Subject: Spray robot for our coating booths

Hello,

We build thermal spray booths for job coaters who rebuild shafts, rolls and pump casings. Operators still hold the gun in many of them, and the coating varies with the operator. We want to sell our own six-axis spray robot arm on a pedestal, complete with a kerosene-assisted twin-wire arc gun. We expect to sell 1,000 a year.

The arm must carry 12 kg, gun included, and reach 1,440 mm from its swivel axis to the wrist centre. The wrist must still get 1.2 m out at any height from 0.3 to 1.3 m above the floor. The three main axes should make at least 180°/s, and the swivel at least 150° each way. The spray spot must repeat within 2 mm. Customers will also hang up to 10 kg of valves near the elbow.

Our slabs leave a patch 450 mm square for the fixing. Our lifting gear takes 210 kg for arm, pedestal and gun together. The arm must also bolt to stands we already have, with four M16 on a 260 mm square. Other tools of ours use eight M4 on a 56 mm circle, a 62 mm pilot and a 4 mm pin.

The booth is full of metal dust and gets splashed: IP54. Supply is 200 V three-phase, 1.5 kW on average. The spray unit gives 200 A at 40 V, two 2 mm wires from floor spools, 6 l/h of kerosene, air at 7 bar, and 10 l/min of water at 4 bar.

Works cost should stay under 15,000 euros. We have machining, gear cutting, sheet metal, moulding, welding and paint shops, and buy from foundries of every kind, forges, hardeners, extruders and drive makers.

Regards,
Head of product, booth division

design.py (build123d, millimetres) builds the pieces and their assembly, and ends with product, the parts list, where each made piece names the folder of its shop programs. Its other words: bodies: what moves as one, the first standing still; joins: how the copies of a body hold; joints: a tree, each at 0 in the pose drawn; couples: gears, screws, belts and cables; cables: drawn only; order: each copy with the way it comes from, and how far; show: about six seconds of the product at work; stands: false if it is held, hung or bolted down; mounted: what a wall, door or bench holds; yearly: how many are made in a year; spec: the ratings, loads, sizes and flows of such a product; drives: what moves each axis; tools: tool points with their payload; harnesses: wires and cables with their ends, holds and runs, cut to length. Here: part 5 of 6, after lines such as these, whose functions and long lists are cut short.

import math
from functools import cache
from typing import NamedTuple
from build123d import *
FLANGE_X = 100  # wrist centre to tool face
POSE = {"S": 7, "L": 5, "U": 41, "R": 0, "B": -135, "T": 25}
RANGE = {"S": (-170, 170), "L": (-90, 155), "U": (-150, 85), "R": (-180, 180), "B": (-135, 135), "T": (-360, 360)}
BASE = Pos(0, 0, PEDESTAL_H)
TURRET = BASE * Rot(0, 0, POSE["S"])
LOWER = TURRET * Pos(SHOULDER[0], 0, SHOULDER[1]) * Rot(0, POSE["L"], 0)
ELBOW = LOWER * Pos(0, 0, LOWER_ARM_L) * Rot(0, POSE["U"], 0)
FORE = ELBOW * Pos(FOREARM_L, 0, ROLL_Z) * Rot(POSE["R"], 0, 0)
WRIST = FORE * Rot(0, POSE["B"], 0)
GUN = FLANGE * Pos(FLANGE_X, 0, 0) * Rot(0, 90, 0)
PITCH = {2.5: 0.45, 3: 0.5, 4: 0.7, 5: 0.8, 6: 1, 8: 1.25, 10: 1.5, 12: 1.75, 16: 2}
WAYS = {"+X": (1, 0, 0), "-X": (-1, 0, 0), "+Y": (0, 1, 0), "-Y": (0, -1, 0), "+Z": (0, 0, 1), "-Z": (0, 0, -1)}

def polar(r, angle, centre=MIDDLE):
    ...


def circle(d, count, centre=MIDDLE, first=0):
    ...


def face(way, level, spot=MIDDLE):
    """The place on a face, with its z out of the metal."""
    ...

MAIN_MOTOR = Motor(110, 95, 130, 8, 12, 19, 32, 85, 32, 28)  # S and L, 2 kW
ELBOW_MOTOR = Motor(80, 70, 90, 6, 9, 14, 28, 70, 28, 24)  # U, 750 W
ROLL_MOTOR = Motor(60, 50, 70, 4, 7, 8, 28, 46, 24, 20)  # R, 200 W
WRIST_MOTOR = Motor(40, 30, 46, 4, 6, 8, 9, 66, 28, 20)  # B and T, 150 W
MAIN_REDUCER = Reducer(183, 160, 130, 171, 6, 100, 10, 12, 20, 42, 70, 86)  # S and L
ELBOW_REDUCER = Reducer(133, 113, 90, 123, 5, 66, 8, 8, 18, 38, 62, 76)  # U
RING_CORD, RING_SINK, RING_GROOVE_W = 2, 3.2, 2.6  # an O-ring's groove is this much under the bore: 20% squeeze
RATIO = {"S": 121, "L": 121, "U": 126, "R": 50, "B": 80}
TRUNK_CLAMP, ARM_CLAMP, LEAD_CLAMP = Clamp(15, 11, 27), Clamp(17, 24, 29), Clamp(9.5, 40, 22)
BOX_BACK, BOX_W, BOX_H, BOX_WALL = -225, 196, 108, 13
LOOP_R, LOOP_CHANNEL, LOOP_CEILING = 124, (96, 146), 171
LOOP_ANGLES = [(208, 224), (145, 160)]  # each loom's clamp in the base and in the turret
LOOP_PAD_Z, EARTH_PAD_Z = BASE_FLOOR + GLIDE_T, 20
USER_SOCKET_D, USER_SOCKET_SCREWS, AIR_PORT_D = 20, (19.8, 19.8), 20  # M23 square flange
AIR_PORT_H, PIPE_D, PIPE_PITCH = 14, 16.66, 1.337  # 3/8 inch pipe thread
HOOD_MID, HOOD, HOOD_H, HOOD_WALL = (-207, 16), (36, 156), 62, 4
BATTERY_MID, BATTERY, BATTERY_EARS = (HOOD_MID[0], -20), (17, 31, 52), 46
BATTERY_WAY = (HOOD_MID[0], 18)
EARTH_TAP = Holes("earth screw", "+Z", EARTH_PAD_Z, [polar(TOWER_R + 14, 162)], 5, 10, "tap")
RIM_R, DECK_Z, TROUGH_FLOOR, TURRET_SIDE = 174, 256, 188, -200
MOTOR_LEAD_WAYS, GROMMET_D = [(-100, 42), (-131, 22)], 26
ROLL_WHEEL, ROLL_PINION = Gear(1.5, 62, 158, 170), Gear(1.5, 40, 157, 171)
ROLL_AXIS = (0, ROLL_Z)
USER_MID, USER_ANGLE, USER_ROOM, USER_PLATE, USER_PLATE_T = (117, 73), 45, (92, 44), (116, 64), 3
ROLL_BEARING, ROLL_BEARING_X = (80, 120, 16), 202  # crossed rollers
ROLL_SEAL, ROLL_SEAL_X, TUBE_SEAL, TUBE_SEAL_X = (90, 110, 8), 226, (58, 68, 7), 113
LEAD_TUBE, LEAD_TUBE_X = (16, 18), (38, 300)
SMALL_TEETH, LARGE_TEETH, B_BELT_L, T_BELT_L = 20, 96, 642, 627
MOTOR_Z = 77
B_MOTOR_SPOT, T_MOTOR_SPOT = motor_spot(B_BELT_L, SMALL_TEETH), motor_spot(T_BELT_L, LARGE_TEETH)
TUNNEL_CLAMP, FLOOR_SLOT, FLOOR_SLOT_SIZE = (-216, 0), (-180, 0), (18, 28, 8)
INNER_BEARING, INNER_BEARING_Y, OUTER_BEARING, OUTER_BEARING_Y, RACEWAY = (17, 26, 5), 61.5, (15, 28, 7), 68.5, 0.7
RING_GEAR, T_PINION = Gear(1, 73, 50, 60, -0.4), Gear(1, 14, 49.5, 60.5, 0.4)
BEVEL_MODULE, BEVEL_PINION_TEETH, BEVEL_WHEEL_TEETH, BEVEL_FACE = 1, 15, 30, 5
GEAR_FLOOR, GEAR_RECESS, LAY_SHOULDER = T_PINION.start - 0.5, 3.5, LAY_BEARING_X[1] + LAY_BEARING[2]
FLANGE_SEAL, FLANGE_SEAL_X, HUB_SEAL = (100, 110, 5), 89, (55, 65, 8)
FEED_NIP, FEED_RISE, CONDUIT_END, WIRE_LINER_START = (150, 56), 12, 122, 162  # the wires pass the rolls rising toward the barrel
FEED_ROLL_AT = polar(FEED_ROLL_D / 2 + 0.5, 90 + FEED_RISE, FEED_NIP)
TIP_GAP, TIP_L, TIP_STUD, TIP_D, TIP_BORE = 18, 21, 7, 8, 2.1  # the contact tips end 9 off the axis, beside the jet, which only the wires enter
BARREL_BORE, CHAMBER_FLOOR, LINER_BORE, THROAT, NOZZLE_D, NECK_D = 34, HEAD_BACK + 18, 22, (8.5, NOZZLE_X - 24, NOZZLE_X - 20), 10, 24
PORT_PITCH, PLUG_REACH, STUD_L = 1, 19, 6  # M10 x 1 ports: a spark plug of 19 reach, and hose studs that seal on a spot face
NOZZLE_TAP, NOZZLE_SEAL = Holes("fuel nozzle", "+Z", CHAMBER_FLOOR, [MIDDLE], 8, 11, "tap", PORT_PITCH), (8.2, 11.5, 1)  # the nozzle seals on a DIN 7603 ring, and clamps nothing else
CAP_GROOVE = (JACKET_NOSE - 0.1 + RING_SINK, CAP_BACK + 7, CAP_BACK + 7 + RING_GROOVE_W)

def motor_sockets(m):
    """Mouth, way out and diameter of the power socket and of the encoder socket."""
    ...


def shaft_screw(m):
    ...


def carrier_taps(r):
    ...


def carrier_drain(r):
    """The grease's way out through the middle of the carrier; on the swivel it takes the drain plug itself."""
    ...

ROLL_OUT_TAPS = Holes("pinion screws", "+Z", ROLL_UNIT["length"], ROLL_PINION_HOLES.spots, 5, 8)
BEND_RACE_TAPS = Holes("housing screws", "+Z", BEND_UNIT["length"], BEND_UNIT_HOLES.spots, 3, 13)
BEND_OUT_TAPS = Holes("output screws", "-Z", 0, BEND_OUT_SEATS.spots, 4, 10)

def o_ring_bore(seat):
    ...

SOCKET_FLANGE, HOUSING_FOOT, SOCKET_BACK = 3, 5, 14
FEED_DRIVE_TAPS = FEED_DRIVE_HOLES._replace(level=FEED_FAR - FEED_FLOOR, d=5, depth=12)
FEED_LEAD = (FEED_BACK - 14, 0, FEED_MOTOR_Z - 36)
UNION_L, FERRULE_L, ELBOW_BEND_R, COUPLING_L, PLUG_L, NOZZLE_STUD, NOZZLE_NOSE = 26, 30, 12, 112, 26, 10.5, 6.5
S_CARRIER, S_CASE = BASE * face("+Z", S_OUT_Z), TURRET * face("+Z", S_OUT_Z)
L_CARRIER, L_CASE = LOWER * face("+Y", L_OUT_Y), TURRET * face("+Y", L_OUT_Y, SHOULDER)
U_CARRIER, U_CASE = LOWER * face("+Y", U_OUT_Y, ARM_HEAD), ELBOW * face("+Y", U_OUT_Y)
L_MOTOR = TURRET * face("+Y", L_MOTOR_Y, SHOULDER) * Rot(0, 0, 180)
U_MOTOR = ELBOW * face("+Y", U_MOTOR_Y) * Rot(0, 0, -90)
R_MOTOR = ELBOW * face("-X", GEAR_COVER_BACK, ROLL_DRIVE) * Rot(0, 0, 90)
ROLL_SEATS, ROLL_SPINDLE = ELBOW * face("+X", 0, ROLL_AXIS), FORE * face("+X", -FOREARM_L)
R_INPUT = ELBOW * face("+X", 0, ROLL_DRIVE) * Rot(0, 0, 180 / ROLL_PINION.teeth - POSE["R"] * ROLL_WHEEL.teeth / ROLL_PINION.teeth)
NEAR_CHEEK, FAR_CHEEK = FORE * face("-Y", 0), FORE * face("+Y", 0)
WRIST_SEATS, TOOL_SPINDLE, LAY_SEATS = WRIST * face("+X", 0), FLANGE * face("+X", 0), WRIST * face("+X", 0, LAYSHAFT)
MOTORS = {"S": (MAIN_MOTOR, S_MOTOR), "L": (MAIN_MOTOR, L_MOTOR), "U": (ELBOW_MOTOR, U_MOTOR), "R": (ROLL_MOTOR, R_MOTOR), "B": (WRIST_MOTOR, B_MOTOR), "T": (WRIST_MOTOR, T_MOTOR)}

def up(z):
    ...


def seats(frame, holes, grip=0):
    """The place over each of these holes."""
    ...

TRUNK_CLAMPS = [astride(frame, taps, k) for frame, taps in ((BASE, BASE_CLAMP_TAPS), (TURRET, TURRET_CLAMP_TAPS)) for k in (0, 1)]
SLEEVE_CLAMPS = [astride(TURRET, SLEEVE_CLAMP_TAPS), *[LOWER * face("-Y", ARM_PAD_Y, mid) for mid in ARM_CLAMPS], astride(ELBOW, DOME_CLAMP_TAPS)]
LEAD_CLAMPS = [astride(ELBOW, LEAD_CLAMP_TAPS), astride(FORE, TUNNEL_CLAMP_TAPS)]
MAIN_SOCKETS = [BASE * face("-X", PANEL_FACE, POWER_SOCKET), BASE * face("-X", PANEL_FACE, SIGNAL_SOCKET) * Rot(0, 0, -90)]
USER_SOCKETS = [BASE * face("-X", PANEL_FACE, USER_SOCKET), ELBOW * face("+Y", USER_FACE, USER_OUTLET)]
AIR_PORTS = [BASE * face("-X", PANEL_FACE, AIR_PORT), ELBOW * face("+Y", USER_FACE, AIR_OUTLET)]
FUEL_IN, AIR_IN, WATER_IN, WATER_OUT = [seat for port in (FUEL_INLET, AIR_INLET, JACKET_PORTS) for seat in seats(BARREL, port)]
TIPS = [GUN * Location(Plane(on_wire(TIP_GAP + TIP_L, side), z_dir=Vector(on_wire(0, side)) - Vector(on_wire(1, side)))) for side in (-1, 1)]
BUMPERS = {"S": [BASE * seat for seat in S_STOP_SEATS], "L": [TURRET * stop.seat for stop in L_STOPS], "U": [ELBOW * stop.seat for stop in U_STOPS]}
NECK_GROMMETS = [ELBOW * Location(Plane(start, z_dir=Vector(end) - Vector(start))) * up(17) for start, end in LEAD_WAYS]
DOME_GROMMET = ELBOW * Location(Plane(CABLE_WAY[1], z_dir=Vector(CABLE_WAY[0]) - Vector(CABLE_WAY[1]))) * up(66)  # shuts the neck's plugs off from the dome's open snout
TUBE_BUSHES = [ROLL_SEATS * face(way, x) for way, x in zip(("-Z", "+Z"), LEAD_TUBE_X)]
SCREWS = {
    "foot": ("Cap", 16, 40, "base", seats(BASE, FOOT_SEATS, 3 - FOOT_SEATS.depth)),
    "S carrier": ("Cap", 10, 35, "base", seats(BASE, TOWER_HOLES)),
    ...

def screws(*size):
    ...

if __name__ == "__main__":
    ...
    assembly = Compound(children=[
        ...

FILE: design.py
        *screws("Cap", 6, 25),  # Cap screw M6x25
        *screws("Cap", 6, 35),  # Cap screw M6x35
        *screws("Cap", 6, 60),  # Cap screw M6x60
        *screws("Cap", 8, 20),  # Cap screw M8x20
        *screws("Cap", 8, 25),  # Cap screw M8x25
        *screws("Cap", 8, 30),  # Cap screw M8x30
        *screws("Cap", 10, 35),  # Cap screw M10x35
        *screws("Cap", 10, 40),  # Cap screw M10x40
        *screws("Cap", 16, 40),  # Cap screw M16x40
        *screws("Set", 4, 5),  # Set screw M4x5
        *screws("Set", 5, 10),  # Set screw M5x10
        *screws("Set", 6, 6),  # Set screw M6x6
        *screws("Set", 8, 10),  # Set screw M8x10
    ])


# ================================================================ product
BLUE, STEEL, BLACK = "#1748d1 paint", "steel", "black paint"
SIZE = {"S": ("Main", 1), "L": ("Main", 2), "U": ("Elbow", 1), "R": ("Roll", 1), "B": ("Wrist", 1), "T": ("Wrist", 2)}


def at(frame, *p):
    return [round(v, 4) for v in (frame * Pos(*(p or (0, 0, 0)))).position]


def toward(frame, way="+Z", length=1):
    return [round(v * length, 6) for v in (frame * Pos(*WAYS.get(way, way))).position - frame.position]


def copies(piece, *numbers):
    return [f"{piece}-{k}" for k in numbers]


def ones(*pieces):
    return [f"{piece}-1" for piece in pieces]


def screw_name(row):
    return f"{row[0]} screw M{row[1]}x{row[2]}"


def screw_set(tag):
    before = sum(len(SCREWS[t][4]) for t in list(SCREWS)[:list(SCREWS).index(tag)] if SCREWS[t][:3] == SCREWS[tag][:3])
    return copies(screw_name(SCREWS[tag]), *range(before + 1, before + len(SCREWS[tag][4]) + 1))


def of(axis, part, count=1):
    """The copies of a motor's or reducer's part on this axis."""
    size, k = SIZE[axis]
    return copies(f"{size} {part}", *range((k - 1) * count + 1, k * count + 1))


def stator_side(axis):
    return of(axis, "motor frame") + of(axis, "motor stator") + of(axis, "motor brake") + of(axis, "motor encoder") + of(axis, "motor bearing", 2)


def case_side(axis):
    return of(axis, "reducer case") + of(axis, "reducer bearing", 2) + of(axis, "reducer seal")


def carrier_side(axis):
    return of(axis, "reducer carrier") + of(axis, "reducer disc", 2) + of(axis, "reducer crank", 3)


def races(bearing, k=1):
    return [f"{bearing} inner-{k}", f"{bearing} outer-{k}"]


def tapped(holes):
    return [{"male": False, "d": holes.d, "pitch": holes.pitch, "from": at(seat), "to": at(seat, 0, 0, -holes.depth)} for seat in seats(Pos(), holes)]


def thread(male, d, start, end, pitch=None):
    return [{"male": male, "d": d, "pitch": pitch or PITCH[d], "from": [0, 0, start], "to": [0, 0, end]}]


def bought(name, finish, grams, material="steel", **more):
    return {"bought": name, "finish": finish, "material": material, "grams": grams, **more}


def motor_pieces(size, m, name, grams):
    shares = {"frame": (BLACK, 0.25), "stator": ("copper", 0.28), "rotor": (STEEL, 0.13), "brake": (BLACK, 0.28), "encoder": ("black plastic", 0.04), "bearing": (STEEL, 0.01)}
    pieces = {f"{size} motor {part}": bought(name, finish, round(share * grams)) for part, (finish, share) in shares.items()}
    pieces[f"{size} motor rotor"]["threads"] = thread(False, shaft_screw(m), -m.shaft_l, 2.5 * shaft_screw(m) - m.shaft_l)
    return pieces


def o_ring(seat, rubber):
    return {"bought": f"ORING {o_ring_bore(seat):g}x{RING_CORD}", "material": f"rubber {rubber}"}


def reducer_pieces(size, r, name, grams):
    shares = {"reducer case": (BLUE, 0.24), "reducer carrier": (STEEL, 0.41), "reducer disc": (STEEL, 0.1), "reducer crank": (STEEL, 0.02), "reducer bearing": (STEEL, 0.035), "input gear": (STEEL, 0.012)}
    pieces = {f"{size} {part}": bought(name, finish, round(share * grams)) for part, (finish, share) in shares.items()}
    pieces[f"{size} reducer carrier"]["threads"] = tapped(carrier_taps(r)) + tapped(carrier_drain(r))
    return {**pieces, f"{size} reducer seal": bought(name, "black rubber", round(0.004 * grams), "rubber NBR"), f"{size} reducer O-ring": o_ring(r.case, "NBR")}


def oil_seal(size):
    return bought("oil seal {}x{}x{} NBR".format(*size), "black rubber", round(size[1] * size[2] / 30), "rubber NBR")


MADE = {
    ("mild steel S235", BLUE): ("Floor plate", "Column", "Top plate", "Turret cover"),
    ("ductile iron", BLUE): ("Base",),
    ("aluminium A356", BLUE): ("Turret", "Lower arm", "Elbow housing", "Forearm", "Wrist body", "Dome", "Gear cover", "Near cover", "Far cover", "Battery hood"),
    ("steel DC01", BLUE): ("Panel", "Deck cover", "Harness cover", "User plate"),
    ("mild steel S235", "#e8b417 paint"): ("Hose bracket",),
    ("mild steel S235", "zinc steel"): ("Motor mount",),
    ("mild steel S235", BLACK): ("Lead bracket", "Lead tube"),
    ("alloy steel 42CrMo4", "blackened steel"): ("Swivel dog",),
    ("acetal (POM)", "white plastic"): ("Glide sheet",),
    ("aluminium 6061-T6", "aluminium"): ("Motor plate", "Bend housing", "Bend flange", "Gun adapter", "Burner head", "Baffle", "Water jacket", "Tip holder", "Nozzle cap"),
    ("aluminium 6061-T6", BLUE): ("Seal retainer", "Seal holder"),
    ("alloy steel 42CrMo4", STEEL): ("Roll shaft", "Roll wheel", "Roll pinion", "Input shaft", "Tool flange"),
    ("case-hardening steel 16MnCr5", STEEL): ("Pinion shaft", "Ring gear"),
    ("steel C45", STEEL): ("Trunnion", "Mesh ring", "Clamp ring"),
    ("phenolic laminate", "black plastic"): ("Feed housing",),
    ("phenolic laminate", "#5e2f27 plastic"): ("Terminal shroud", "Shroud lid"),
    ("acetal (POM)", "black plastic"): ("Feed lid", "Far feed lid"),
    ("stainless steel 316", "stainless steel"): ("Flame tube", "Head plate"),
    ("FR4", "green"): ("Battery board",),
    ("copper", "copper"): ("Liner", "Near wire guide", "Far wire guide", "Arc terminal"),
}
ROLL_REDUCER = "strain wave reducer, size 17, 50:1, 21 N m"
BEND_REDUCER = "flat strain wave reducer with crossed rollers and output seal, size 20, 80:1, 24 N m"
FEED_DRIVE = "twin-wire feed drive, 24 V 60 W worm gear motor with insulated rolls and sprung pressure rolls"
PIECES = {
    **{name: {"folder": name.lower().replace(" ", "_"), "material": material, "finish": finish} for (material, finish), names in MADE.items() for name in names},
    **{screw_name(row): {"bought": f"{dict(Cap='ISO4762', Button='ISO7380', Set='ISO4026')[row[0]]} M{row[1]}x{row[2]}"} for row in SCREWS.values()},
    **motor_pieces("Main", MAIN_MOTOR, "AC servo motor 200 V 2 kW, 6.4 N m at 3000 rpm, 19 N m and 5000 rpm at most, with 24 V brake and absolute encoder", 6500),
    **motor_pieces("Elbow", ELBOW_MOTOR, "AC servo motor 200 V 750 W 2.4 N m, with 24 V brake and absolute encoder", 3200),
    **motor_pieces("Roll", ROLL_MOTOR, "AC servo motor 200 V 200 W 0.64 N m, with 24 V brake and absolute encoder", 1400),
    **motor_pieces("Wrist", WRIST_MOTOR, "AC servo motor 200 V 150 W, 0.48 N m at 3000 rpm, 1.6 N m and 6000 rpm at most, with 24 V brake and absolute encoder", 700),
    **reducer_pieces("Main", MAIN_REDUCER, "two-stage cycloidal reducer with main bearings, 121:1, 600 N m", 8900),
    **reducer_pieces("Elbow", ELBOW_REDUCER, "two-stage cycloidal reducer with main bearings, 126:1, 245 N m", 3800),
    "Roll reducer case": bought(ROLL_REDUCER, STEEL, 480), "Roll flexspline": bought(ROLL_REDUCER, STEEL, 140, threads=tapped(ROLL_OUT_TAPS)), "Roll wave generator": bought(ROLL_REDUCER, STEEL, 60),
    "Bend circular spline": bought(BEND_REDUCER, STEEL, 230, threads=tapped(BEND_OUT_TAPS)), "Bend flexspline": bought(BEND_REDUCER, STEEL, 240, threads=tapped(BEND_RACE_TAPS)),
    "Bend wave generator": bought(BEND_REDUCER, STEEL, 50), "Bend seal": bought(BEND_REDUCER, "black rubber", 3, "rubber NBR"),
    **{f"Bearing {size} {ring}": {"bought": f"BEARING {size}"} for size in (6902, 688) for ring in ("inner", "outer")},
    **{f"Bearing 6803 {ring}": bought("ball bearing 6803-2RS C3, 17x26x5, with two contact seals", STEEL, 4) for ring in ("inner", "outer")},  # pressed on both rings, which takes up its wider clearance; it keeps the grease off the belts
    **{f"{place} bearing {ring}": bought(name, STEEL, grams) for ring in ("inner", "outer") for place, name, grams in (
        ("Roll", "crossed roller bearing 80x120x16", 350), ("Flange", "crossed roller bearing 90x106x8", 60), ("Trunnion", "sealed ball bearing 6707, 35x44x5", 8))},
    "Roll seal": oil_seal(ROLL_SEAL), "Tube seal": oil_seal(TUBE_SEAL), "Hub seal": oil_seal(HUB_SEAL), "Flange seal": oil_seal(FLANGE_SEAL),
    "Needle bearing": bought("drawn cup needle bearing HK1210, 12x16x10", STEEL, 5),
    "End cap": bought("sealing end cap 32x5 NBR", "black rubber", 5, "rubber NBR"),
    "Jacket O-ring": o_ring(BARREL_BORE, "FKM"), "Neck O-ring": o_ring(NECK_D, "FKM"), "Cap O-ring": o_ring(CAP_GROOVE[0], "FKM"),
    "Circlip": bought("internal circlip DIN 472 28x1.2", "blackened steel", 2, "spring steel", flexible=True),
    "Small pulley": bought("timing pulley 3 mm pitch, 20 teeth, D bore 8x7", "aluminium", 6, "aluminium"),
    "Large pulley": bought(f"timing pulley 3 mm pitch, {LARGE_TEETH} teeth, D bore 8x7", "aluminium", 84, "aluminium"),
    "Bend belt": bought(f"timing belt 3 mm pitch, 6 wide, {B_BELT_L} long", "black rubber", 9, "rubber CR"),
    "Flange belt": bought(f"timing belt 3 mm pitch, 6 wide, {T_BELT_L} long", "black rubber", 9, "rubber CR"),
    "Bevel pinion": bought("hardened and ground bevel gear, module 1, 15 teeth", STEEL, 5), "Bevel wheel": bought("hardened and ground bevel gear, module 1, 30 teeth", STEEL, 16),
    "Pinion shim": bought("shim ring for a 6 mm shaft, 0.1 to 0.5 in steps of 0.02", STEEL, 0.1), "Wheel shim": bought("shim ring for an 8 mm shaft, 0.1 to 0.5 in steps of 0.02", STEEL, 0.1),
    "Mesh eccentric": bought("eccentric locating pin 5/8, throw 0.15, with hexagon socket", STEEL, 4),
    "Foot dowel": {"bought": "ISO2338 12x30"}, "Dowel": {"bought": "ISO2338 5x16"}, "Tool dowel": {"bought": "ISO2338 4x10"}, "Foot washer": {"bought": "ISO7089 M16"}, "Burner washer": {"bought": "ISO7089 M6"},
    "Diamond pin": bought("hardened diamond locating pin, shank 8 r6, head 11.9, 24 long", STEEL, 12),
    "Anchor": bought("floor anchor M12 with nut and washer", "zinc steel", 60),
    "Main socket": bought("heavy-duty bulkhead socket with locking lever, size 16B, 40 crimp pins, 500 V 16 A", "grey paint", 230, "aluminium"),
    "Signal socket": bought("heavy-duty bulkhead socket with locking lever, size 6B, 24 crimp pins, 250 V 10 A", "grey paint", 140, "aluminium"),
    "User socket": bought("round socket M23 with square flange, 17 pins, with cap", "dark grey paint", 45, "aluminium"),
    "Air port": bought("bulkhead air port, 3/8 inch pipe to 8 mm tube", "brass", 55, "brass", threads=thread(True, AIR_PORT_D, 0, -SOCKET_BACK, 1.5) + thread(False, PIPE_D, AIR_PORT_H, 3, PIPE_PITCH)),
    "Port plug": bought("hexagon socket plug, 3/8 inch pipe", "zinc steel", 14, threads=thread(True, PIPE_D, AIR_PORT_H, AIR_PORT_H - 8, PIPE_PITCH)),
    "Port nut": bought("lock nut M20x1.5", "brass", 8, "brass", threads=thread(False, AIR_PORT_D, 0, 5, 1.5)),
    "Battery": bought("lithium battery pack 3.6 V 4 Ah with fuse and holder", "black plastic", 45, "ABS"),
    "Board spacer": bought("nylon spacer 3.2x6x6", "white plastic", 0.2, "PA6"),
    "Rim seal": bought("V-ring seal for 290 to 310, slim series, NBR", "black rubber", 40, "rubber NBR"),
    "Bumper": bought("urethane stop pad 30x20x9, 95 Shore A, on a steel back", "black plastic", 13),
    "Neck grommet": bought("slit sealing grommet 26x10", "black rubber", 4, "rubber EPDM"), "Boot grommet": bought("slit cable entry grommet 56x52", "black rubber", 13, "rubber EPDM"),
    "Dome grommet": bought("slit sealing grommet 32x10", "black rubber", 6, "rubber EPDM"),
    "Grommet": bought("slit sealing grommet 26x9", "black rubber", 3, "rubber EPDM"), "Floor grommet": bought("slit oval sealing grommet 28x18", "black rubber", 3, "rubber EPDM"),
    **{name: bought(f"two-part cable clamp, {clamp.bore} mm", "black plastic", 6, "PA6") for name, clamp in (("Trunk clamp", TRUNK_CLAMP), ("Sleeve clamp", ARM_CLAMP), ("Lead clamp", LEAD_CLAMP))},
    "Tube bush": bought("nylon end bush for 16 mm conduit bore", "black plastic", 0.6, "PA6"),
    "Glide tape": bought("self-adhesive UHMW-PE glide tape, 0.5 thick", "white plastic", 33, "HDPE"),
    "Feed motor": bought(FEED_DRIVE, "#1d1f4a paint", 1700, threads=tapped(FEED_DRIVE_TAPS)), "Feed rolls": bought(FEED_DRIVE, STEEL, 130),
    **{piece: bought(f"{name} M10x1 with captive seal and swivel nut", "stainless steel", grams, "stainless steel 316", threads=thread(True, 10, 0, -STUD_L, PORT_PITCH))
       for piece, name, grams in (("Hose fitting", "swaged hose fitting", 55), ("Fuel fitting", "swaged 90 degree hose fitting", 60), ("Water coupling", "quick-release hose coupling", 120))},
    "Nozzle seal": bought("copper sealing ring DIN 7603 A 8x11.5x1", "copper", 0.5, "copper"),
    "Flame tube washer": bought("curved spring washer 19x24x0.5, 2.3 high", "stainless steel", 0.7, "stainless spring steel 301", flexible=True),
    "Fuel nozzle": bought("kerosene atomising nozzle M8x1, 6 l/h at 7 bar, 80 degree cone, with check valve", "stainless steel", 6, "stainless steel 316", threads=thread(True, NOZZLE_TAP.d, 0, -NOZZLE_STUD, PORT_PITCH)),
    "Spark plug": bought("screened spark igniter M10x1", "chrome", 25, threads=thread(True, 10, 0, -PLUG_REACH, PORT_PITCH)),  # its lead's braid is the return, and earths the barrel
    "Contact tip": bought("contact tip M6x28 for 2 mm wire", "copper", 8, "copper", threads=thread(True, 6, 0, -TIP_STUD)),
    "Tip bush": bought("ground alumina shoulder bush 8x11x10", "white plastic", 2, "ceramic"),
    "Cable lug": bought("tubular crimp lug 50 mm2, M8", "copper", 28, "copper"), "Lug washer": bought("conical spring washer DIN 6796 M8, pressed flat", "zinc steel", 3, "spring steel"),

    "Guide bush": bought("silicone insulating bush 12x16, 80 Shore A", "#efe9cf plastic", 4, "silicone"),
    **{f"{side} guide sleeve": bought("silicone insulating sleeve 10x12, 250 C", "black rubber", 13, "silicone") for side in ("Near", "Far")},
    **{f"{side} wire liner": bought("carbon-filled PTFE wire liner 2.6x4.7", "black plastic", 9, "PTFE", flexible=True) for side in ("Near", "Far")},
}
PIECES["Button screw M4x12"]["finish"], PIECES["Cap screw M16x40"]["finish"] = "stainless steel", "blackened steel"
PIECES["Cap screw M10x40"]["finish"] = PIECES["Cap screw M8x30"]["finish"] = BLUE  # the lower arm's bolts are painted with it

BODIES = {
    "base": ones("Floor plate", "Base") + carrier_side("S"),
    "turret": ones("Turret", "Motor plate", "Deck cover", "Grommet", "Turret cover", "Hose bracket", "Sleeve clamp", "Swivel dog", "Boot grommet") + copies("Bumper", 3, 4) + copies("Main reducer O-ring", 1, 2, 3) + copies("Trunk clamp", 3, 4) + ["Grommet-2"]
    + case_side("S") + case_side("L") + stator_side("S") + stator_side("L"),
    "lower arm": ones("Lower arm", "Harness cover") + copies("Sleeve clamp", 2, 3) + carrier_side("L") + carrier_side("U"),
    "elbow": ones("Elbow housing", "Dome", "User plate", "Gear cover", "Roll reducer case", "Roll bearing outer", "Seal retainer", "Roll seal", "Tube seal", "Lead clamp", "Elbow reducer O-ring",
                  "Dowel", "Mesh eccentric", "Lead bracket", "Lead tube", "Dome grommet") + copies("Neck grommet", 1, 2) + copies("Tube bush", 1, 2)
    + ["User socket-2", "Air port-2", "Port nut-2", "Port plug-2", "Sleeve clamp-4"] + copies("Bumper", 5, 6) + case_side("U") + stator_side("U") + stator_side("R"),
    "forearm": ones("Forearm", "Floor grommet", "Near cover", "Far cover", "Roll wheel", "Roll shaft", "Roll bearing inner", "Bend belt", "Flange belt", "Bend housing", "Trunnion", "Bend flexspline", "Bend seal", "Trunnion bearing inner")
    + ["Dowel-2", "Lead clamp-2"] + [name for piece in ("Motor mount", "Bearing 6803 outer", "Bearing 6902 outer", "Circlip") for name in copies(piece, 1, 2)] + stator_side("B") + stator_side("T"),
    "wrist": ones("Wrist body", "Bend flange", "Mesh ring", "Bend circular spline", "Trunnion bearing outer", "Needle bearing", "End cap", "Hub seal", "Flange bearing outer", "Seal holder", "Flange seal") + copies("Bearing 688 outer", 1, 2),
    "flange": ones("Tool flange", "Ring gear", "Clamp ring", "Flange bearing inner", "Tool dowel", "Gun adapter", "Feed housing", "Feed lid", "Feed motor", "Burner head", "Liner", "Water jacket", "Tip holder",
                   "Near wire guide", "Far wire guide", "Nozzle cap", "Spark plug", "Fuel nozzle", "Flame tube", "Baffle", "Neck O-ring", "Cap O-ring", "Head plate",
                   "Near guide sleeve", "Far guide sleeve", "Near wire liner", "Far wire liner", "Far feed lid", "Terminal shroud", "Shroud lid", "Fuel fitting", "Water coupling", "Nozzle seal", "Flame tube washer")
    + copies("Burner washer", 1, 2, 3, 4)
    + [name for piece in ("Hose fitting", "Contact tip", "Tip bush", "Arc terminal", "Cable lug", "Lug washer", "Guide bush", "Jacket O-ring") for name in copies(piece, 1, 2)],
    "feed rolls": ones("Feed rolls"),
    **{f"{axis} rotor": of(axis, "motor rotor") + of(axis, "input gear") for axis in "SLU"},
    "R rotor": ones("Roll motor rotor", "Roll wave generator"),
    "R input": ones("Roll flexspline", "Roll pinion"),
    "B rotor": ["Wrist motor rotor-1", "Small pulley-1"],
    "T rotor": ["Wrist motor rotor-2", "Small pulley-2"],
    "B input": ones("Input shaft", "Bearing 6803 inner", "Bearing 6902 inner", "Bend wave generator") + ["Small pulley-3"],
    "T input": ["Input shaft-2", "Bearing 6803 inner-2", "Bearing 6902 inner-2", "Bevel pinion-1", "Pinion shim-1", "Large pulley-1"],
    "T pinion": ones("Pinion shaft", "Bevel wheel", "Wheel shim") + copies("Bearing 688 inner", 1, 2),
}
for tag, row in SCREWS.items():
    BODIES[row[3]] += screw_set(tag)

PRESSED = [
    ("Roll seal-1", "Seal retainer-1"), ("Tube seal-1", "Gear cover-1"), ("Hub seal-1", "Wrist body-1"), ("Flange seal-1", "Seal holder-1"), ("End cap-1", "Wrist body-1"),
    ("Trunnion bearing outer-1", "Wrist body-1"), ("Needle bearing-1", "Wrist body-1"), ("Dowel-2", "Roll shaft-1"), ("Tool dowel-1", "Tool flange-1"), ("Dowel-1", "Elbow housing-1"),
    ("Foot dowel-1", "Top plate-1"), ("Diamond pin-1", "Top plate-1"), ("Rim seal-1", "Base-1"), ("Dome grommet-1", "Elbow housing-1"), *[(f"{side} guide sleeve-1", f"{side} wire guide-1") for side in ("Near", "Far")],
    *[(f"{piece}-{k}", host) for k in (1, 2) for piece, host in (("Guide bush", "Tip holder-1"), ("Neck grommet", "Elbow housing-1"), ("Tube bush", "Lead tube-1"),
                                                                 ("Bearing 688 outer", "Wrist body-1"), ("Bearing 688 inner", "Pinion shaft-1"))],
    ("Roll wheel-1", "Roll bearing inner-1"), ("Roll pinion-1", "Roll flexspline-1"), ("Ring gear-1", "Clamp ring-1"), ("Clamp ring-1", "Flange bearing inner-1"),
    ("Bearing 6803 outer-1", "Bend housing-1"), ("Bearing 6803 outer-2", "Trunnion-1"), *[(f"Bearing {size} inner-{k}", f"Input shaft-{k}") for size in (6803, 6902) for k in (1, 2)]]
# Motor flanges, reducer outputs, seal holders and covers are bedded on liquid gasket
JOINS = [["Column-1", "Floor plate-1", "weld"], ["Top plate-1", "Column-1", "weld"], ["Lead tube-1", "Lead bracket-1", "weld"],  # MAG fillets all round
         *[[a, b, "press"] for a, b in PRESSED],
         ["Circlip-1", "Bend housing-1", "snap"], ["Circlip-2", "Trunnion-1", "snap"], *[[grommet, "Deck cover-1", "snap"] for grommet in copies("Grommet", 1, 2)], ["Floor grommet-1", "Forearm-1", "snap"],
         ["Glide tape-1", "Base-1", "glue"], ["Boot grommet-1", "Deck cover-1", "glue"], ["Mesh ring-1", "Wrist body-1", "glue"], *[[bush, "Nozzle cap-1", "glue"] for bush in copies("Tip bush", 1, 2)],  # the bushes with ceramic cement
         ["Arc terminal-1", "Near wire guide-1", "solder"], ["Arc terminal-2", "Far wire guide-1", "solder"]]


def hinge(name, on, moves, frame, way="+Z"):
    joint = {"name": name, "type": "hinge", "on": on, "moves": moves, "at": at(frame), "axis": toward(frame, way)}
    return {**joint, "range": [end - POSE[name] for end in RANGE[name]]} if name in RANGE else joint


JOINTS = [
    hinge("S", "base", "turret", S_CASE), hinge("L", "turret", "lower arm", L_CASE), hinge("U", "lower arm", "elbow", U_CASE),
    hinge("R", "elbow", "forearm", ROLL_SEATS * up(ROLL_BEARING_X)), hinge("B", "forearm", "wrist", FORE, "+Y"),
    {**hinge("T", "wrist", "flange", WRIST_SEATS * up(FLANGE_X)), "after": {"B": -POSE["B"]}},  # the gun swings right round only with the wrist unfolded
    *[hinge(f"{axis} rotor", on, f"{axis} rotor", MOTORS[axis][1]) for axis, on in zip("SLURBT", ("turret", "turret", "elbow", "elbow", "forearm", "forearm"))],
    hinge("R input", "elbow", "R input", R_INPUT * up(ROLL_PINION.start)), hinge("B input", "forearm", "B input", FORE * Pos(0, -OUTER_BEARING_Y, 0), "+Y"),
    hinge("T input", "wrist", "T input", FAR_CHEEK * up(OUTER_BEARING_Y)), hinge("T pinion", "wrist", "T pinion", LAY_SEATS * up(LAY_SHOULDER)),
    hinge("wire feed", "flange", "feed rolls", GUN * face("+Y", 0, FEED_ROLL_AT))]
COUPLES = [
    *[{"follows": f"{axis} rotor", "drive": axis, "ratio": sign * RATIO[axis], "between": of(axis, "input gear") + of(axis, "reducer crank", 3)[:1], "unit": True} for axis, sign in zip("SLU", (-1, 1, -1))],
    {"follows": "R input", "drive": "R", "ratio": -ROLL_WHEEL.teeth / ROLL_PINION.teeth, "between": ones("Roll pinion", "Roll wheel")},
    {"follows": "R rotor", "drive": "R input", "ratio": RATIO["R"], "between": ones("Roll wave generator", "Roll flexspline"), "unit": True},
    {"follows": "B input", "drive": "B", "ratio": RATIO["B"] + 1, "between": ones("Bend wave generator", "Bend circular spline"), "unit": True},
    {"follows": "B rotor", "drive": "B input", "between": copies("Small pulley", 1, 3), "belt": "Bend belt-1"},
    {"follows": "T pinion", "drive": "T", "ratio": -RING_GEAR.teeth / T_PINION.teeth, "between": ones("Pinion shaft", "Ring gear")},
    {"follows": "T input", "drive": "T pinion", "ratio": -BEVEL_WHEEL_TEETH / BEVEL_PINION_TEETH, "between": ones("Bevel pinion", "Bevel wheel")},
    {"follows": "T rotor", "drive": "T input", "between": ["Small pulley-2", "Large pulley-1"], "belt": "Flange belt-1"}]  # bending the wrist turns this belt too, which the controller adds in
RATINGS = {"S": (600, 1500, 220), "L": (600, 1500, 200), "U": (240, 612, 220), "R": (31, 65, 410), "B": (24, 51, 410), "T": (14, 30, 610)}  # rated and peak N m, degrees a second
DRIVES = [{"joint": axis, "by": of(axis, "motor stator") + of(axis, "motor rotor"), "rated": rated, "peak": peak, "speed": speed, "brake": True, **({"with": "B"} if axis == "T" else {})}
          for axis, (rated, peak, speed) in RATINGS.items()] + [{"joint": "wire feed", "by": ones("Feed motor", "Feed rolls"), "rated": 3, "peak": 6, "speed": 720}]


def put(names, frame=Pos(), way="+Z", travel=200):
    return {"put": [names] if isinstance(names, str) else names, "from": toward(frame, way), "travel": travel}


def led(names, frame, *moves):
    """A step with several straight moves, from the place outward."""
    return {"put": [names] if isinstance(names, str) else names, "path": [toward(frame, move) for move in moves]}


def fasten(*tags):
    return [put(screw_set(tag), SCREWS[tag][4][0], travel=SCREWS[tag][2] + 30) for tag in tags]


def one_by_one(names, travel):
    return [put(name, travel=travel) for name in names]


def group(name, first, *steps):
    return {"group": name, "steps": [{"put": [first] if isinstance(first, str) else first}, *steps]}


def motor_group(axis, *steps):
    return group(f"{axis} motor", stator_side(axis) + of(axis, "motor rotor"), *steps)


def reducer_steps(axis, case):
    return [group(f"{axis} reducer", case_side(axis) + carrier_side(axis), put(of(axis, "reducer O-ring"), case, travel=40)), put(f"@{axis} reducer", case, "-Z"), *fasten(f"{axis} case")]


def bumper_steps(axis):
    return [step for k, place in enumerate(BUMPERS[axis], 1) for step in (put(f"Bumper-{2 * 'SLU'.index(axis) + k}", BASE if axis == "S" else place, travel=40), *fasten(f"{axis} bumper {k}"))]


def guide_steps(k, name, side):
    guide = f"{name} wire guide-1"
    return [group(f"{name} guide", guide, put(f"Arc terminal-{k}", GUN * Rot(0, -FEED_RISE, 0), "-X", 30), *[{"put": [piece], "along": guide} for piece in (f"{name} guide sleeve-1", f"Guide bush-{k}")]),
            led(f"@{name} guide", GUN, (0, side * 60, 0))]


def geared_motor(axis):
    return motor_group(axis, put(of(axis, "input gear"), MOTORS[axis][1], "-Z"), *fasten(f"{axis} gear"))


def wrist_drive_steps(axis, k, cheek, housing, pulley, belt, *on_nose):
    return [group(f"{axis} shaft", f"Input shaft-{k}", put(races("Bearing 6803", k), cheek, "-Z"), put(races("Bearing 6902", k), cheek)),
            group(f"{axis} housing", housing, put(f"@{axis} shaft", cheek), put(f"Circlip-{k}", cheek), *[put(name, cheek, "-Z") for name in on_nose], *fasten(f"{axis} nose")),
            put(f"@{axis} housing", cheek), *fasten(*(("bend housing", "B race", "B grease out") if axis == "B" else ("trunnion",))), put(pulley, cheek), *fasten(f"{axis} pulley"),
            motor_group(axis, put(f"Motor mount-{k}", cheek), *fasten(f"{axis} motor"), put(f"Small pulley-{k}", cheek), *fasten(f"{axis} motor pulley")),
            put(f"@{axis} motor", cheek), *fasten(f"{axis} mount"), {"put": [belt], "in_place": "wound"}]


ORDER = [
    {"put": ones("Floor plate")}, put("Column-1"), put("Top plate-1"), *one_by_one(copies("Anchor", *range(1, 9)), 60), put(ones("Foot dowel", "Diamond pin")),
    group("motor plate", "Motor plate-1", put("Main reducer O-ring-3", travel=40)),
    group("turret", "Turret-1", put("@motor plate", way="-Z"), *fasten("motor plate"), *reducer_steps("S", S_CASE), put(copies("Trunk clamp", 3, 4), way="-Z"), *fasten("turret clamp", "S grease", "S drain", "L grease"),
          put("Swivel dog-1", way="-Z"), *fasten("dog")),
    group("base", "Base-1", put("Glide tape-1"), put("Glide sheet-1"), *fasten("glide sheet"), put(copies("Trunk clamp", 1, 2)), *fasten("base clamp", "earth"), *bumper_steps("S"), put("Rim seal-1"), put("@turret"), *fasten("S carrier")),
    put("@base"), *one_by_one(copies("Foot washer", 1, 2, 3, 4) + screw_set("foot"), 60),
    geared_motor("S"), led("@S motor", TURRET, (0, 0, 44), (-10, 0, 0), (0, 0, 420)), *one_by_one(screw_set("S motor"), 170),
    *reducer_steps("L", L_CASE), geared_motor("L"), put("@L motor", L_MOTOR, travel=260), *fasten("L motor"), *bumper_steps("L"),
    put("Lower arm-1", LOWER, "-Y"), *fasten("L carrier", "drains"),
    group("roll spindle", "Roll shaft-1", put(races("Roll bearing"), ELBOW, "-X"), put("Roll wheel-1", ELBOW, "-X"), *fasten("R wheel"), put("Dowel-2", ELBOW, "+X")),
    motor_group("R", put("Roll wave generator-1", ELBOW, "+X"), *fasten("R wave")),
    group("roll drive", "Gear cover-1", put("Tube seal-1", ELBOW, "+X"), put(ones("Roll reducer case", "Roll flexspline"), ELBOW, "+X"), *fasten("R case"), put("Roll pinion-1", ELBOW, "+X"), *fasten("R pinion"),
          put("@R motor", R_MOTOR), *fasten("R motor")),
    group("lead guide", "Lead bracket-1", put("Lead tube-1", ELBOW, "+X", 30), *[put(f"Tube bush-{k}", place, travel=20) for k, place in enumerate(TUBE_BUSHES, 1)]),
    geared_motor("U"),
    group("elbow", "Elbow housing-1", *reducer_steps("U", U_CASE), *fasten("elbow grease"), put("@U motor", U_MOTOR), *fasten("U motor"), *bumper_steps("U"),
          *[put(f"Neck grommet-{k}", place, travel=30) for k, place in enumerate(NECK_GROMMETS, 1)], put("Dome grommet-1", DOME_GROMMET, travel=70),
          put("@roll spindle", ELBOW, "+X"), group("retainer", "Seal retainer-1", put("Roll seal-1", ELBOW, "+X")), put("@retainer", ELBOW, "+X"), *fasten("retainer"),
          put(ones("Dowel", "Mesh eccentric"), ELBOW, "-X"), put("@roll drive", ELBOW, "-X"), *fasten("gear cover"),
          put("@lead guide", ELBOW, "-X", 280), *fasten("lead bracket"), put("Lead clamp-1", ELBOW), *fasten("ledge clamp"), put("Sleeve clamp-4", ELBOW, "-Y"), *fasten("dome clamp")),
    put("@elbow", ELBOW, "+Y", 260), *fasten("U carrier"), put("Sleeve clamp-3", LOWER, "-Y"), *fasten("arm head clamp"), put("Sleeve clamp-2", LOWER, "-Y"), *fasten("arm foot clamp"),
    put("Forearm-1", FORE, "+X"), *fasten("root"), put("Lead clamp-2", FORE, "-Z", 130), *fasten("tunnel clamp"), put("Floor grommet-1", FORE, "-Z", 130),
    group("ring gear", "Ring gear-1", put("Clamp ring-1", WRIST, "+X"), *fasten("ring gear")),
    group("tool spindle", "Tool flange-1", put(races("Flange bearing"), WRIST, "-X"), put("@ring gear", WRIST, "-X"), *fasten("tool flange"), put("Tool dowel-1", WRIST, "+X")),
    group("wrist", "Wrist body-1", put("Hub seal-1", WRIST, "+X"), put("Needle bearing-1", WRIST, "+X"), put("Pinion shaft-1", WRIST, "+X"), put(races("Bearing 688", 2), WRIST, "-X"),
          put(races("Bearing 688", 1), WRIST, "-X"), put("Wheel shim-1", WRIST, "-X"), put("Bevel wheel-1", WRIST, "-X"), *fasten("bevel wheel"), put("End cap-1", WRIST, "-X"),
          put("Mesh ring-1", WRIST, "+X"), put("@tool spindle", WRIST, "+X"),
          group("seal holder", "Seal holder-1", put("Flange seal-1", WRIST, "+X")), put("@seal holder", WRIST, "+X"), *fasten("seal holder"), put(races("Trunnion bearing"), WRIST, "+Y"),
          group("bend reducer", ones("Bend circular spline", "Bend flexspline", "Bend seal"), put("Bend flange-1", WRIST, "+Y"), *fasten("B spline")),
          put("@bend reducer", WRIST, "-Y"), *fasten("bend flange", "B grease in", "T grease in", "T grease out")),
    put("@wrist", FORE, "+X", 220),
    *wrist_drive_steps("B", 1, NEAR_CHEEK, "Bend housing-1", "Small pulley-3", "Bend belt-1", "Bend wave generator-1"),
    *wrist_drive_steps("T", 2, FAR_CHEEK, "Trunnion-1", "Large pulley-1", "Flange belt-1", "Pinion shim-1", "Bevel pinion-1"),
    put(copies("Board spacer", 1, 2)), put("Battery board-1"), *fasten("board"), put("Battery-1"), *fasten("battery"),
    group("turret cover", "Turret cover-1", put("Sleeve clamp-1", TURRET, "+Y"), *fasten("sleeve clamp")), put("@turret cover", TURRET, "-Y"), *fasten("turret cover"),
    group("panel", "Panel-1", put(ones("Main socket", "Signal socket", "User socket", "Air port"), way="-X"), *fasten("sockets", "user inlet"), put("Port nut-1", way="+X"), put("Port plug-1", way="-X")),
    put("@panel", way="-X"), *fasten("panel"),
    group("user plate", "User plate-1", put(["User socket-2", "Air port-2"], ELBOW, "+Y"), *fasten("user socket"), put("Port nut-2", ELBOW, "-Y"), put("Port plug-2", ELBOW, "+Y")),
    put("@user plate", ELBOW, "+Y"), *fasten("user plate"),
    group("deck", "Deck cover-1", put(copies("Grommet", 1, 2))), put("@deck", travel=60), *fasten("deck"), put("Boot grommet-1", travel=30), put("Battery hood-1"), *fasten("hood"), put("Hose bracket-1", TURRET, "-Y"), *fasten("bracket"),
    put("Harness cover-1", LOWER, "-Y"), *fasten("harness cover"), put("Dome-1", ELBOW, "-Y"), *fasten("dome"),
    put("Near cover-1", FORE, "-Y"), *fasten("near cover"), put("Far cover-1", FORE, "+Y"), *fasten("far cover"),
    put("Gun adapter-1", GUN, travel=30), *fasten("adapter"),
    group("cap", "Nozzle cap-1", *[put(f"Tip bush-{k}", place, "-Z", 40) for k, place in enumerate(TIPS, 1)], put("Cap O-ring-1", GUN, "-X", 30)),
    group("wire guides", "Tip holder-1", put("@cap", GUN, "+X"), *guide_steps(1, "Near", -1), *guide_steps(2, "Far", 1)),
    group("liner", "Liner-1", put("Jacket O-ring-1", GUN, "-X", 30), *[put(name, GUN, "+X", 240) for name in ("Jacket O-ring-2", "Baffle-1", "Neck O-ring-1")]),
    group("barrel", "Burner head-1", *[put(name, GUN, "+X") for name in ones("Nozzle seal", "Fuel nozzle", "Flame tube washer", "Flame tube")], put("@liner", GUN, "+X"),
          put("Water jacket-1", GUN, "+X", 240), *fasten("jacket"), put("Spark plug-1", GUN), put("Fuel fitting-1", FUEL_IN)),
    group("gun", "Feed housing-1", put("Head plate-1", GUN, "+X"), put("@barrel", GUN, "+X"), put(copies("Burner washer", 1, 2, 3, 4), GUN, "-X", 30), *fasten("burner", "stays"),
          put(ones("Feed motor", "Feed rolls"), GUN, "-Y"), *fasten("feed drive"), put("Terminal shroud-1", GUN, "-Z"), *fasten("shroud"),
          put("@wire guides", GUN, "+X", 340), *fasten("terminals"), {"put": ones("Near wire liner", "Far wire liner"), "in_place": "threaded"},
          put("Feed lid-1", GUN, "-Y"), *fasten("feed lid"), put("Far feed lid-1", GUN, "+Y"), *fasten("far feed lid"),
          *fasten("cap 1", "cap 2"), *[put(f"Contact tip-{k}", place, travel=22) for k, place in enumerate(TIPS, 1)]),
    put("@gun", GUN), *fasten("gun"),
    *[put(copies(piece, 1, 2), GUN, "+X", 30) for piece in ("Cable lug", "Lug washer")], *fasten("lugs"), led("Shroud lid-1", GUN, (8, 0, 0), (0, 0, -100)), *fasten("shroud lid"),
    put(copies("Hose fitting", 1, 2) + ones("Water coupling"), GUN, "-Z", 40)]


# ================================================================ wiring
# The controller stands in a cabinet of its own; its stop button opens the two contactors ahead of the servo amplifiers and drops the brakes.
# Rail                 Source                                 Reaches
# 200 V three-phase    one servo amplifier for each axis      power socket, six pins an axis: S, L 12 A; U 4.4 A; R 1.6 A; B, T 1.4 A, each with its earth
# 24 V brakes          brake relays of the controller         the same socket and plugs: S, L 0.5 A; U, R, B, T 0.3 A; no current, brakes on
# 5 V encoders         encoder inputs of the amplifiers       signal socket, a screened cable of two pairs to each encoder, 0.15 A
# 3.6 V back-up        battery pack and battery board         two wires to each encoder, 50 microamps
# User wires and air   the user's, 17 x 0.3 A and 0.5 MPa     from the panel to the elbow's plate
# Gun                  the spray unit                         arc 40 V 200 A, wire feed 24 V 2.5 A, igniter, kerosene, air and cooling water
POWER = {"S": ("AWG14", 12, 0.5), "L": ("AWG14", 12, 0.5), "U": ("AWG20", 4.4, 0.3), "R": ("AWG22", 1.6, 0.3), "B": ("AWG24", 1.4, 0.3), "T": ("AWG24", 1.4, 0.3)}
PLUGS = {MAIN_MOTOR: ("M17 6", "M12 8"), ELBOW_MOTOR: ("M12 power 6", "M12 8"), ROLL_MOTOR: ("M12 power 6", "M12 8"), WRIST_MOTOR: ("Micro-Fit 2x3", "Micro-Fit 2x4")}


def end(on, by, frame, p=(), out="+Z", **more):
    return {"on": on, "by": by, "at": at(frame, *p), "out": toward(frame, out), **more}


def motor_ends(axis):
    m, frame = MOTORS[axis]
    exits = {"S": (TURRET, "-X"), "R": (ELBOW, "+Y"), "B": (FORE, "+X"), "T": (FORE, "+X")}
    angled = {"exit": toward(*exits[axis])} if axis in exits else {}
    return {f"{axis} {name}": end(of(axis, part)[0], plug, frame, mouth, way, row=toward(frame, "+Y" if m is WRIST_MOTOR else "+Z"), keyed="lead length and axis tag", **angled)
            for name, part, plug, (mouth, way, _) in zip(("motor", "encoder"), ("motor encoder" if m is WRIST_MOTOR else "motor brake", "motor encoder"), PLUGS[m], motor_sockets(m))}


def panel_end(socket, plate, by, frame, amps=10):
    """An insert that is pinned and tested on the bench, and set into its housing on the robot."""
    return end(plate, by, frame, (0, 0, -SOCKET_BACK), "-Z", drawn=socket, amps=amps, keyed="size of its housing")


def gripped(piece, k, frames, clamp, after=None):
    """A clamp, which is closed over the harness at its own step or at a later one."""
    return {"by": f"{piece}-{k}", "at": at(frames[k - 1], 0, 0, clamp.height), "along": toward(frames[k - 1], "+Y"), "after": after or f"{piece}-{k}"}


def fork(frame, p, along):
    return {"at": at(frame, *p), "along": toward(frame, along)}


def via(frame, *points):
    return [at(frame, *p) for p in points]


def sleeved(*run, cover="sleeve"):
    return {"via": list(run), "cover": cover}


class Bank(NamedTuple):
    """Inline pairs that are tied together where two looms part. The place has its x along the looms; each pair has a kind and a spot across them."""
    body: str
    place: Location
    pairs: dict


# The banks lie in closed rooms, under the deck cover and behind the user plate. The halves toward the base have the socket contacts.
ARM_PAIRS = {"power": ("Mini-Fit 2x12", 0, -11), "UR": ("Micro-Fit 2x7", -13, 1), "BT": ("Micro-Fit 2x7", 13, 1), "user": ("Micro-Fit 2x9", -9, 11), "air": ("fitting", 15, 11)}
BANKS = {"trough": Bank("turret", TURRET * Pos(-48, -130, 214) * Rot(0, 0, -38), ARM_PAIRS),
         "neck": Bank("elbow", ELBOW * Pos(134, -11, 82) * Rot(0, -USER_ANGLE, 0) * Rot(0, 0, 142), {"power": ("Micro-Fit 2x6", 0, 11), "BT": ("Micro-Fit 2x7", 0, 0)})}


def pairs(bank, out, loom, *names):
    """One half of these pairs of a bank, or of all; their other halves belong to this loom."""
    body, place, kinds = BANKS[bank]
    return {f"{bank} {name}": {"body": body, "by": by, "at": at(place, 0, u, v), "out": toward(place, out), "row": toward(place, "+Y"), "keyed": "size and axis tag", "mates": f"{loom}.{bank} {name}"}
            for name, (by, u, v) in kinds.items() if name in (names or kinds)}


def fan(hold, lengths, bank="", **more):
    return [{"via": [hold, length, f"{bank} {name}".strip()], **more} for name, length in lengths.items()]


def contacts(place, axis):
    """The end and the first pin of an axis's motor wires, of its encoder cable and of its back-up wires. In a pair, the pin after these carries the cable's screen."""
    k = list(MOTORS).index(axis)
    if place == "panel":
        return ("power", 6 * k + 1), ("signal", 4 * k + 1), ("back-up", 2 * k + 1)
    if place == "motor":
        return (f"{axis} motor", 1), (f"{axis} encoder", 1), (f"{axis} encoder", 5)
    signals, first = f"{place} {'UR' if axis in 'UR' else 'BT'}", 7 * (k % 2) + 1
    return (f"{place} power", 6 * ("BT" if place == "neck" else "URBT").index(axis) + 1), (signals, first), (signals, first + 4)


def legs(start, ends, kind):
    """Each axis with both ends of one kind of its leads; "ends" names the axes that end at each place."""
    return [(axis, *contacts(start, axis)[kind], *contacts(place, axis)[kind]) for place, axes in ends.items() for axis in axes]


def motor_cores(axis):
    size, amps, brake = POWER[axis]
    thin = "AWG24" if axis in "BT" else "AWG22"
    return [(f"{axis} U", size, "red", amps), (f"{axis} V", size, "white", amps), (f"{axis} W", size, "black", amps), ("PE", size, "green-yellow", 0),
            (f"{axis} brake+", thin, "yellow", brake), (f"{axis} brake-", thin, "blue", brake)]


def motor_wires(start, **ends):
    return [[net, f"{a}.{i + k}", f"{b}.{j + k}", f"{gauge} PTFE {colour}", load] for axis, a, i, b, j in legs(start, ends, 0) for k, (net, gauge, colour, load) in enumerate(motor_cores(axis))]


def encoder_cables(start, **ends):
    cores = (("5V", "red", 0.15), ("0V", "black", 0.15), ("data+", "blue", 0.02), ("data-", "white", 0.02))
    return [{"kind": "2x2x0.14 screened robot cable", "from": a, "to": b, "cores": [[f"{axis} {net}", str(i + k), str(j + k), colour, amps] for k, (net, colour, amps) in enumerate(cores)]}
            for axis, a, i, b, j in legs(start, ends, 1)]


def back_up_wires(start, **ends):
    return [[net, f"{a}.{i + k}", f"{b}.{j + k}", f"AWG28 PTFE {colour}", 0.001] for _, a, i, b, j in legs(start, ends, 2) for k, (net, colour) in enumerate((("BAT", "orange"), ("GND", "grey")))]


def axis_wires(start, **ends):
    return motor_wires(start, **ends) + back_up_wires(start, **ends)


def user_wires(a, b):
    return [[f"User {pin}", f"{a}.{pin}", f"{b}.{pin}", "AWG24 PTFE white", 0.3] for pin in range(1, 18)]


def air_hose(a, b):
    return [{"kind": "PU hose 8x5", "d": 8, "from": a, "to": b}]


def motor_plugs(axes, *kinds, **more):
    return {f"{axis} {kind}": {**motor_ends(axis)[f"{axis} {kind}"], **more} for axis in axes for kind in kinds}


LOOP_LOW, LOOP_HIGH = LOOP_PAD_Z + TRUNK_CLAMP.height, LOOP_CEILING - TRUNK_CLAMP.height


def loop_holds(k):
    return {"base": gripped("Trunk clamp", k, TRUNK_CLAMPS, TRUNK_CLAMP), "turret": gripped("Trunk clamp", k + 2, TRUNK_CLAMPS, TRUNK_CLAMP, "@turret")}


def loop(k, sense, arc):
    """Along the floor, up in a half circle, and back along the turret's channel; the two legs together span this arc."""
    foot, head, bend = LOOP_ANGLES[k - 1][0], LOOP_ANGLES[k - 1][1] + POSE["S"], (LOOP_HIGH - LOOP_LOW) / 2
    turning = (foot + head + sense * arc) / 2
    low, high = ([(start + (turning - start) * i / 4, z) for i in (1, 2, 3)] for start, z in ((foot, LOOP_LOW), (head, LOOP_HIGH)))
    rising = [(turning + sense * math.degrees(ahead / LOOP_R), z) for ahead, z in circle(2 * bend, 8, (0, LOOP_LOW + bend), -90)[:5]]
    return sleeved("base", round(LOOP_R * math.radians(arc) + math.pi * bend), *via(BASE, *[(*polar(LOOP_R, angle), z) for angle, z in low + rising + high[::-1]]), "turret", cover="braid")


# The swivel's looms are laid, clamped and earthed in the open base, and clamped under the turret while this hangs over it. To renew them, the clamps are reached through the panel's opening.
SWIVEL_POWER = {
    "name": "Swivel power", "after": "Trunk clamp-1",
    "ends": {"power": panel_end("Main socket-1", "Panel-1", "heavy-duty 40", MAIN_SOCKETS[0], 16), "air in": end("Air port-1", "fitting", AIR_PORTS[0], (0, 0, -SOCKET_BACK), "-Z"),
             "earth": end(screw_set("earth")[0], "ring M5", BASE, (*EARTH_TAP.spots[0], EARTH_PAD_Z), (-1, 0, 0), row=[0, 0, 1]), **motor_plugs("SL", "motor"), **pairs("trough", "-X", "Arm", "power", "air")},
    "holds": {"panel": fork(BASE, (-140, -28, 32), (0.85, -0.45, -0.2)), **loop_holds(1), "trough": fork(TURRET, (-106, -30, 194), (0, 0.3, 1)), "deck": fork(TURRET, (-98, 44, 282), (0.2, 0.4, 0.9))},
    "runs": [sleeved("power", 80, "panel"), ["air in", 95, "panel"], ["earth", 130, *via(BASE, (-140, 22, 24), (-166, -4, 30)), "panel"], sleeved("panel", 45, "base"), loop(1, 1, 216),
             sleeved("turret", 78, *via(TURRET, (-104, -58, 164)), "trough"),
             sleeved("trough", 135, *via(TURRET, (-104, -10, 220), (-100, 24, 230), (*MOTOR_LEAD_WAYS[0], DECK_Z)), "deck"),
             *fan("deck", {"S motor": 110, "L motor": 245}, cover="sleeve"), *fan("trough", {"power": 115, "air": 140}, "trough")],
    "wires": motor_wires("panel", motor="SL", trough="URBT") + [["PE", "power.40", "earth.1", "AWG14 green-yellow"]],
    "cables": air_hose("air in", "trough air")}
SWIVEL_SIGNAL = {
    "name": "Swivel signal", "after": "Trunk clamp-2",
    "ends": {"signal": panel_end("Signal socket-1", "Panel-1", "heavy-duty 24", MAIN_SOCKETS[1]), "user in": panel_end("User socket-1", "Panel-1", "M23 17", USER_SOCKETS[0]),
             "back-up": {"board": "Battery board-1", "ref": "J2"}, **motor_plugs("SL", "encoder"), **pairs("trough", "-X", "Arm", "UR", "BT", "user")},
    "holds": {"panel": fork(BASE, (-142, 48, 38), (0.9, 0.1, -0.4)), **loop_holds(2), "trough": fork(TURRET, (-128, -40, 192), (0.2, -0.6, 0.8)), "deck": fork(TURRET, (-126, 34, 284), (0.3, 0.4, 0.85))},
    "runs": [["signal", 80, "panel"], ["user in", 110, "panel"], ["back-up", 190, *via(BASE, (HOOD_MID[0], 30, 150), (*BATTERY_WAY, 125), (*BATTERY_WAY, 90), (-180, 36, 60)), "panel"],
             sleeved("panel", 52, "base"), loop(2, -1, 210), sleeved("turret", 100, *via(TURRET, (-128, -4, 163)), "trough"),
             sleeved("trough", 140, *via(TURRET, (-130, -30, 224), (-131, 10, 232), (*MOTOR_LEAD_WAYS[1], DECK_Z)), "deck"),
             *fan("deck", {"S encoder": 145, "L encoder": 285}, cover="sleeve"), *fan("trough", {"UR": 125, "BT": 120, "user": 130}, "trough")],
    "wires": back_up_wires("panel", motor="SL", trough="URBT") + user_wires("user in", "trough user"),
    "cables": encoder_cables("panel", motor="SL", trough="URBT")}
# The lower arm's channel is open at both ends, so this loom runs through it unbroken, in its braid.
ARM_LOOM = {
    "name": "Arm", "after": "Sleeve clamp-4",
    "ends": {**pairs("trough", "+X", "Swivel power", "power", "air"), **pairs("trough", "+X", "Swivel signal", "UR", "BT", "user"), **pairs("neck", "-X", "Wrist"), **motor_plugs("UR", "motor", "encoder"),
             "user out": panel_end("User socket-2", "User plate-1", "M23 17", USER_SOCKETS[1]), "air out": end("Air port-2", "fitting", AIR_PORTS[1], (0, 0, -SOCKET_BACK), "-Z")},
    "holds": {"trough": fork(TURRET, (28, -170, 204), (1, -0.25, -0.1)), "shoulder": gripped("Sleeve clamp", 1, SLEEVE_CLAMPS, ARM_CLAMP, "@turret cover"),
              **{name: gripped("Sleeve clamp", k, SLEEVE_CLAMPS, ARM_CLAMP) for k, name in enumerate(("arm foot", "arm head", "dome"), 2)},
              "neck": fork(ELBOW, (153, -54, 107), (-0.35, 0.87, -0.35)), "elbow": fork(ELBOW, (68, -26, 122), (-0.8, 0, 0.6))},
    "runs": [*fan("trough", {"power": 80, "UR": 90, "BT": 85, "user": 90, "air": 92}, "trough"), sleeved("trough", 67, "shoulder", cover="ties"),
             sleeved("shoulder", 440, *via(TURRET, (116, -176, 336), (152, -174, 446), (146, -172, 556)), "arm foot", cover="grey braid"),
             sleeved("arm foot", 214, "arm head", cover="grey braid"),
             sleeved("arm head", 402, *via(LOWER, (-26, -168, 510), (4, -160, 590)), *via(ELBOW, (66, -152, 70)), "dome", cover="grey braid"),
             sleeved("dome", 166, *via(ELBOW, (168, -154, 166), (186, -146, 154), (179, -124, 133)), at(DOME_GROMMET), "neck", cover="ties"),
             *fan("neck", {"power": 50, "BT": 47}, "neck"), ["neck", 88, "user out"], ["neck", 115, *via(ELBOW, (122, -32, 70)), "air out"],
             sleeved("neck", 125, *via(ELBOW, (130, -30, 87), (104, -26, 87), (85, -26, 105)), "elbow"),
             *fan("elbow", {"U motor": 137, "U encoder": 162, "R motor": 53, "R encoder": 70}, cover="sleeve")],
    "wires": axis_wires("trough", motor="UR", neck="BT") + user_wires("trough user", "user out"),
    "cables": encoder_cables("trough", motor="UR", neck="BT") + air_hose("trough air", "air out")}
# The wrist lead twists along the roll axis, over the whole length between its two clamps. It is drawn through the tube with bare crimped contacts, and the motor plugs' housings go on in the forearm.
WRIST_LEAD = {
    "name": "Wrist", "after": "@T motor",
    "ends": {**pairs("neck", "+X", "Arm"), **motor_plugs("BT", "motor", "encoder", fitted_in_place=True)},
    "holds": {"neck": fork(ELBOW, (84, 8, 90), (-0.7, 0, 0.7)), "ledge": gripped("Lead clamp", 1, LEAD_CLAMPS, LEAD_CLAMP, "@T motor"), "tunnel": gripped("Lead clamp", 2, LEAD_CLAMPS, LEAD_CLAMP, "@T motor"),
              "forearm": fork(FORE, (*FLOOR_SLOT, 50), "+Z")},
    "runs": [*fan("neck", {"power": 45, "BT": 57}, "neck"), sleeved("neck", 218, *via(ELBOW, (66, 10, 108), (20, 32, 146), (-18, 30, 176), (-18, 8, 196)), "ledge"),
             sleeved("ledge", 418, *via(ELBOW, *[(x, *ROLL_AXIS) for x in LEAD_TUBE_X]), "tunnel"),
             sleeved("tunnel", 66, *via(FORE, (FLOOR_SLOT[0] - 1, 0, 34)), "forearm"),
             *[["forearm", length, *via(FORE, (T_MOTOR_SPOT[0], y, MOTOR_Z + 25), (-244, y + 26, 92)), plug] for plug, length, y in (("B motor", 154, 24), ("B encoder", 151, 12))],
             ["forearm", 75, "T motor"], ["forearm", 90, *via(FORE, (-176, -18, 78), (-174, -42, 76)), "T encoder"]],
    "wires": axis_wires("neck", motor="BT"),
    "cables": encoder_cables("neck", motor="BT")}
BATTERY_LEAD = {
    "name": "Battery lead", "after": "Battery-1",
    "ends": {"cell": end("Battery-1", "lead", BASE, (BATTERY_MID[0], BATTERY_MID[1] + BATTERY[1] / 2, BOX_H + 46), "+Y"), "board": {"board": "Battery board-1", "ref": "J1"}},
    "runs": [["cell", 110, *via(BASE, (-200, 30, 158), (-208, 64, 148)), "board"]],
    "wires": [["CELL", "cell.1", "board.1", "AWG26 red", 0.001], ["GND", "cell.2", "board.2", "AWG26 black", 0.001]]}
FEED_TAIL = (FEED_LEAD[0], -62, 20)  # where the spray unit's cable takes over

FEED_PIGTAIL = {
    "name": "Feed motor lead",
    "ends": {"motor": end("Feed motor-1", "lead", GUN, FEED_LEAD, "-Z"), "unit": {"by": "open", "at": at(GUN, *FEED_TAIL), "out": toward(GUN, "+Y"), "body": "flange"}},
    "runs": [["motor", 76, "unit"]],
    "cables": [{"kind": "2x0.5 robot cable", "from": "unit", "to": "motor", "cores": [["Feed+", "1", "1", "red", 2.5], ["Feed-", "2", "2", "black", 2.5]]}]}
HARNESSES = [SWIVEL_POWER, SWIVEL_SIGNAL, ARM_LOOM, WRIST_LEAD, BATTERY_LEAD, FEED_PIGTAIL]


# The spray unit's own lines trail over the floor to the gun; the unit stands outside the booth. They have slack for spraying, not for the axes' whole ranges
def trail(d, finish, *legs):
    """A line through the points of each (body, frame, points...) leg."""
    stops = [(body, Vector(at(frame, *p))) for body, frame, *points in legs for p in points]
    ways = [(b[1] - a[1]).normalized() for a, b in zip(stops, stops[1:])]
    return {"d": d, "finish": finish, "through": [[body, list(spot), list((a + b).normalized())] for (body, spot), a, b in zip(stops, ways[:1] + ways, ways + ways[-1:])]}


def laces(boot, step=11, sway=60):
    """Two cords that cross to and fro over a boot's outer side."""
    stops, cords = boot["through"], ([], [])
    for (body, start, leaving), (beyond, finish, arriving) in zip(stops, stops[1:]):
        span = Spline(Vector(start), Vector(finish), tangents=(Vector(leaving), Vector(arriving)))
        count = round(span.length / step)
        for k in range(count):
            place = Location(Plane(span @ ((k + 0.5) / count), x_dir=toward(TURRET, "-Y"), z_dir=span % ((k + 0.5) / count)))
            for side, cord in zip((-1, 1), cords):
                cord.append((body if body == beyond else "lower arm", place, (*polar(boot["d"] / 2, side * sway * math.sin(len(cord) * math.pi / 3)), 0)))
    return [trail(2.5, "#7d7f85 plastic", *cord[1:-3]) for cord in cords]
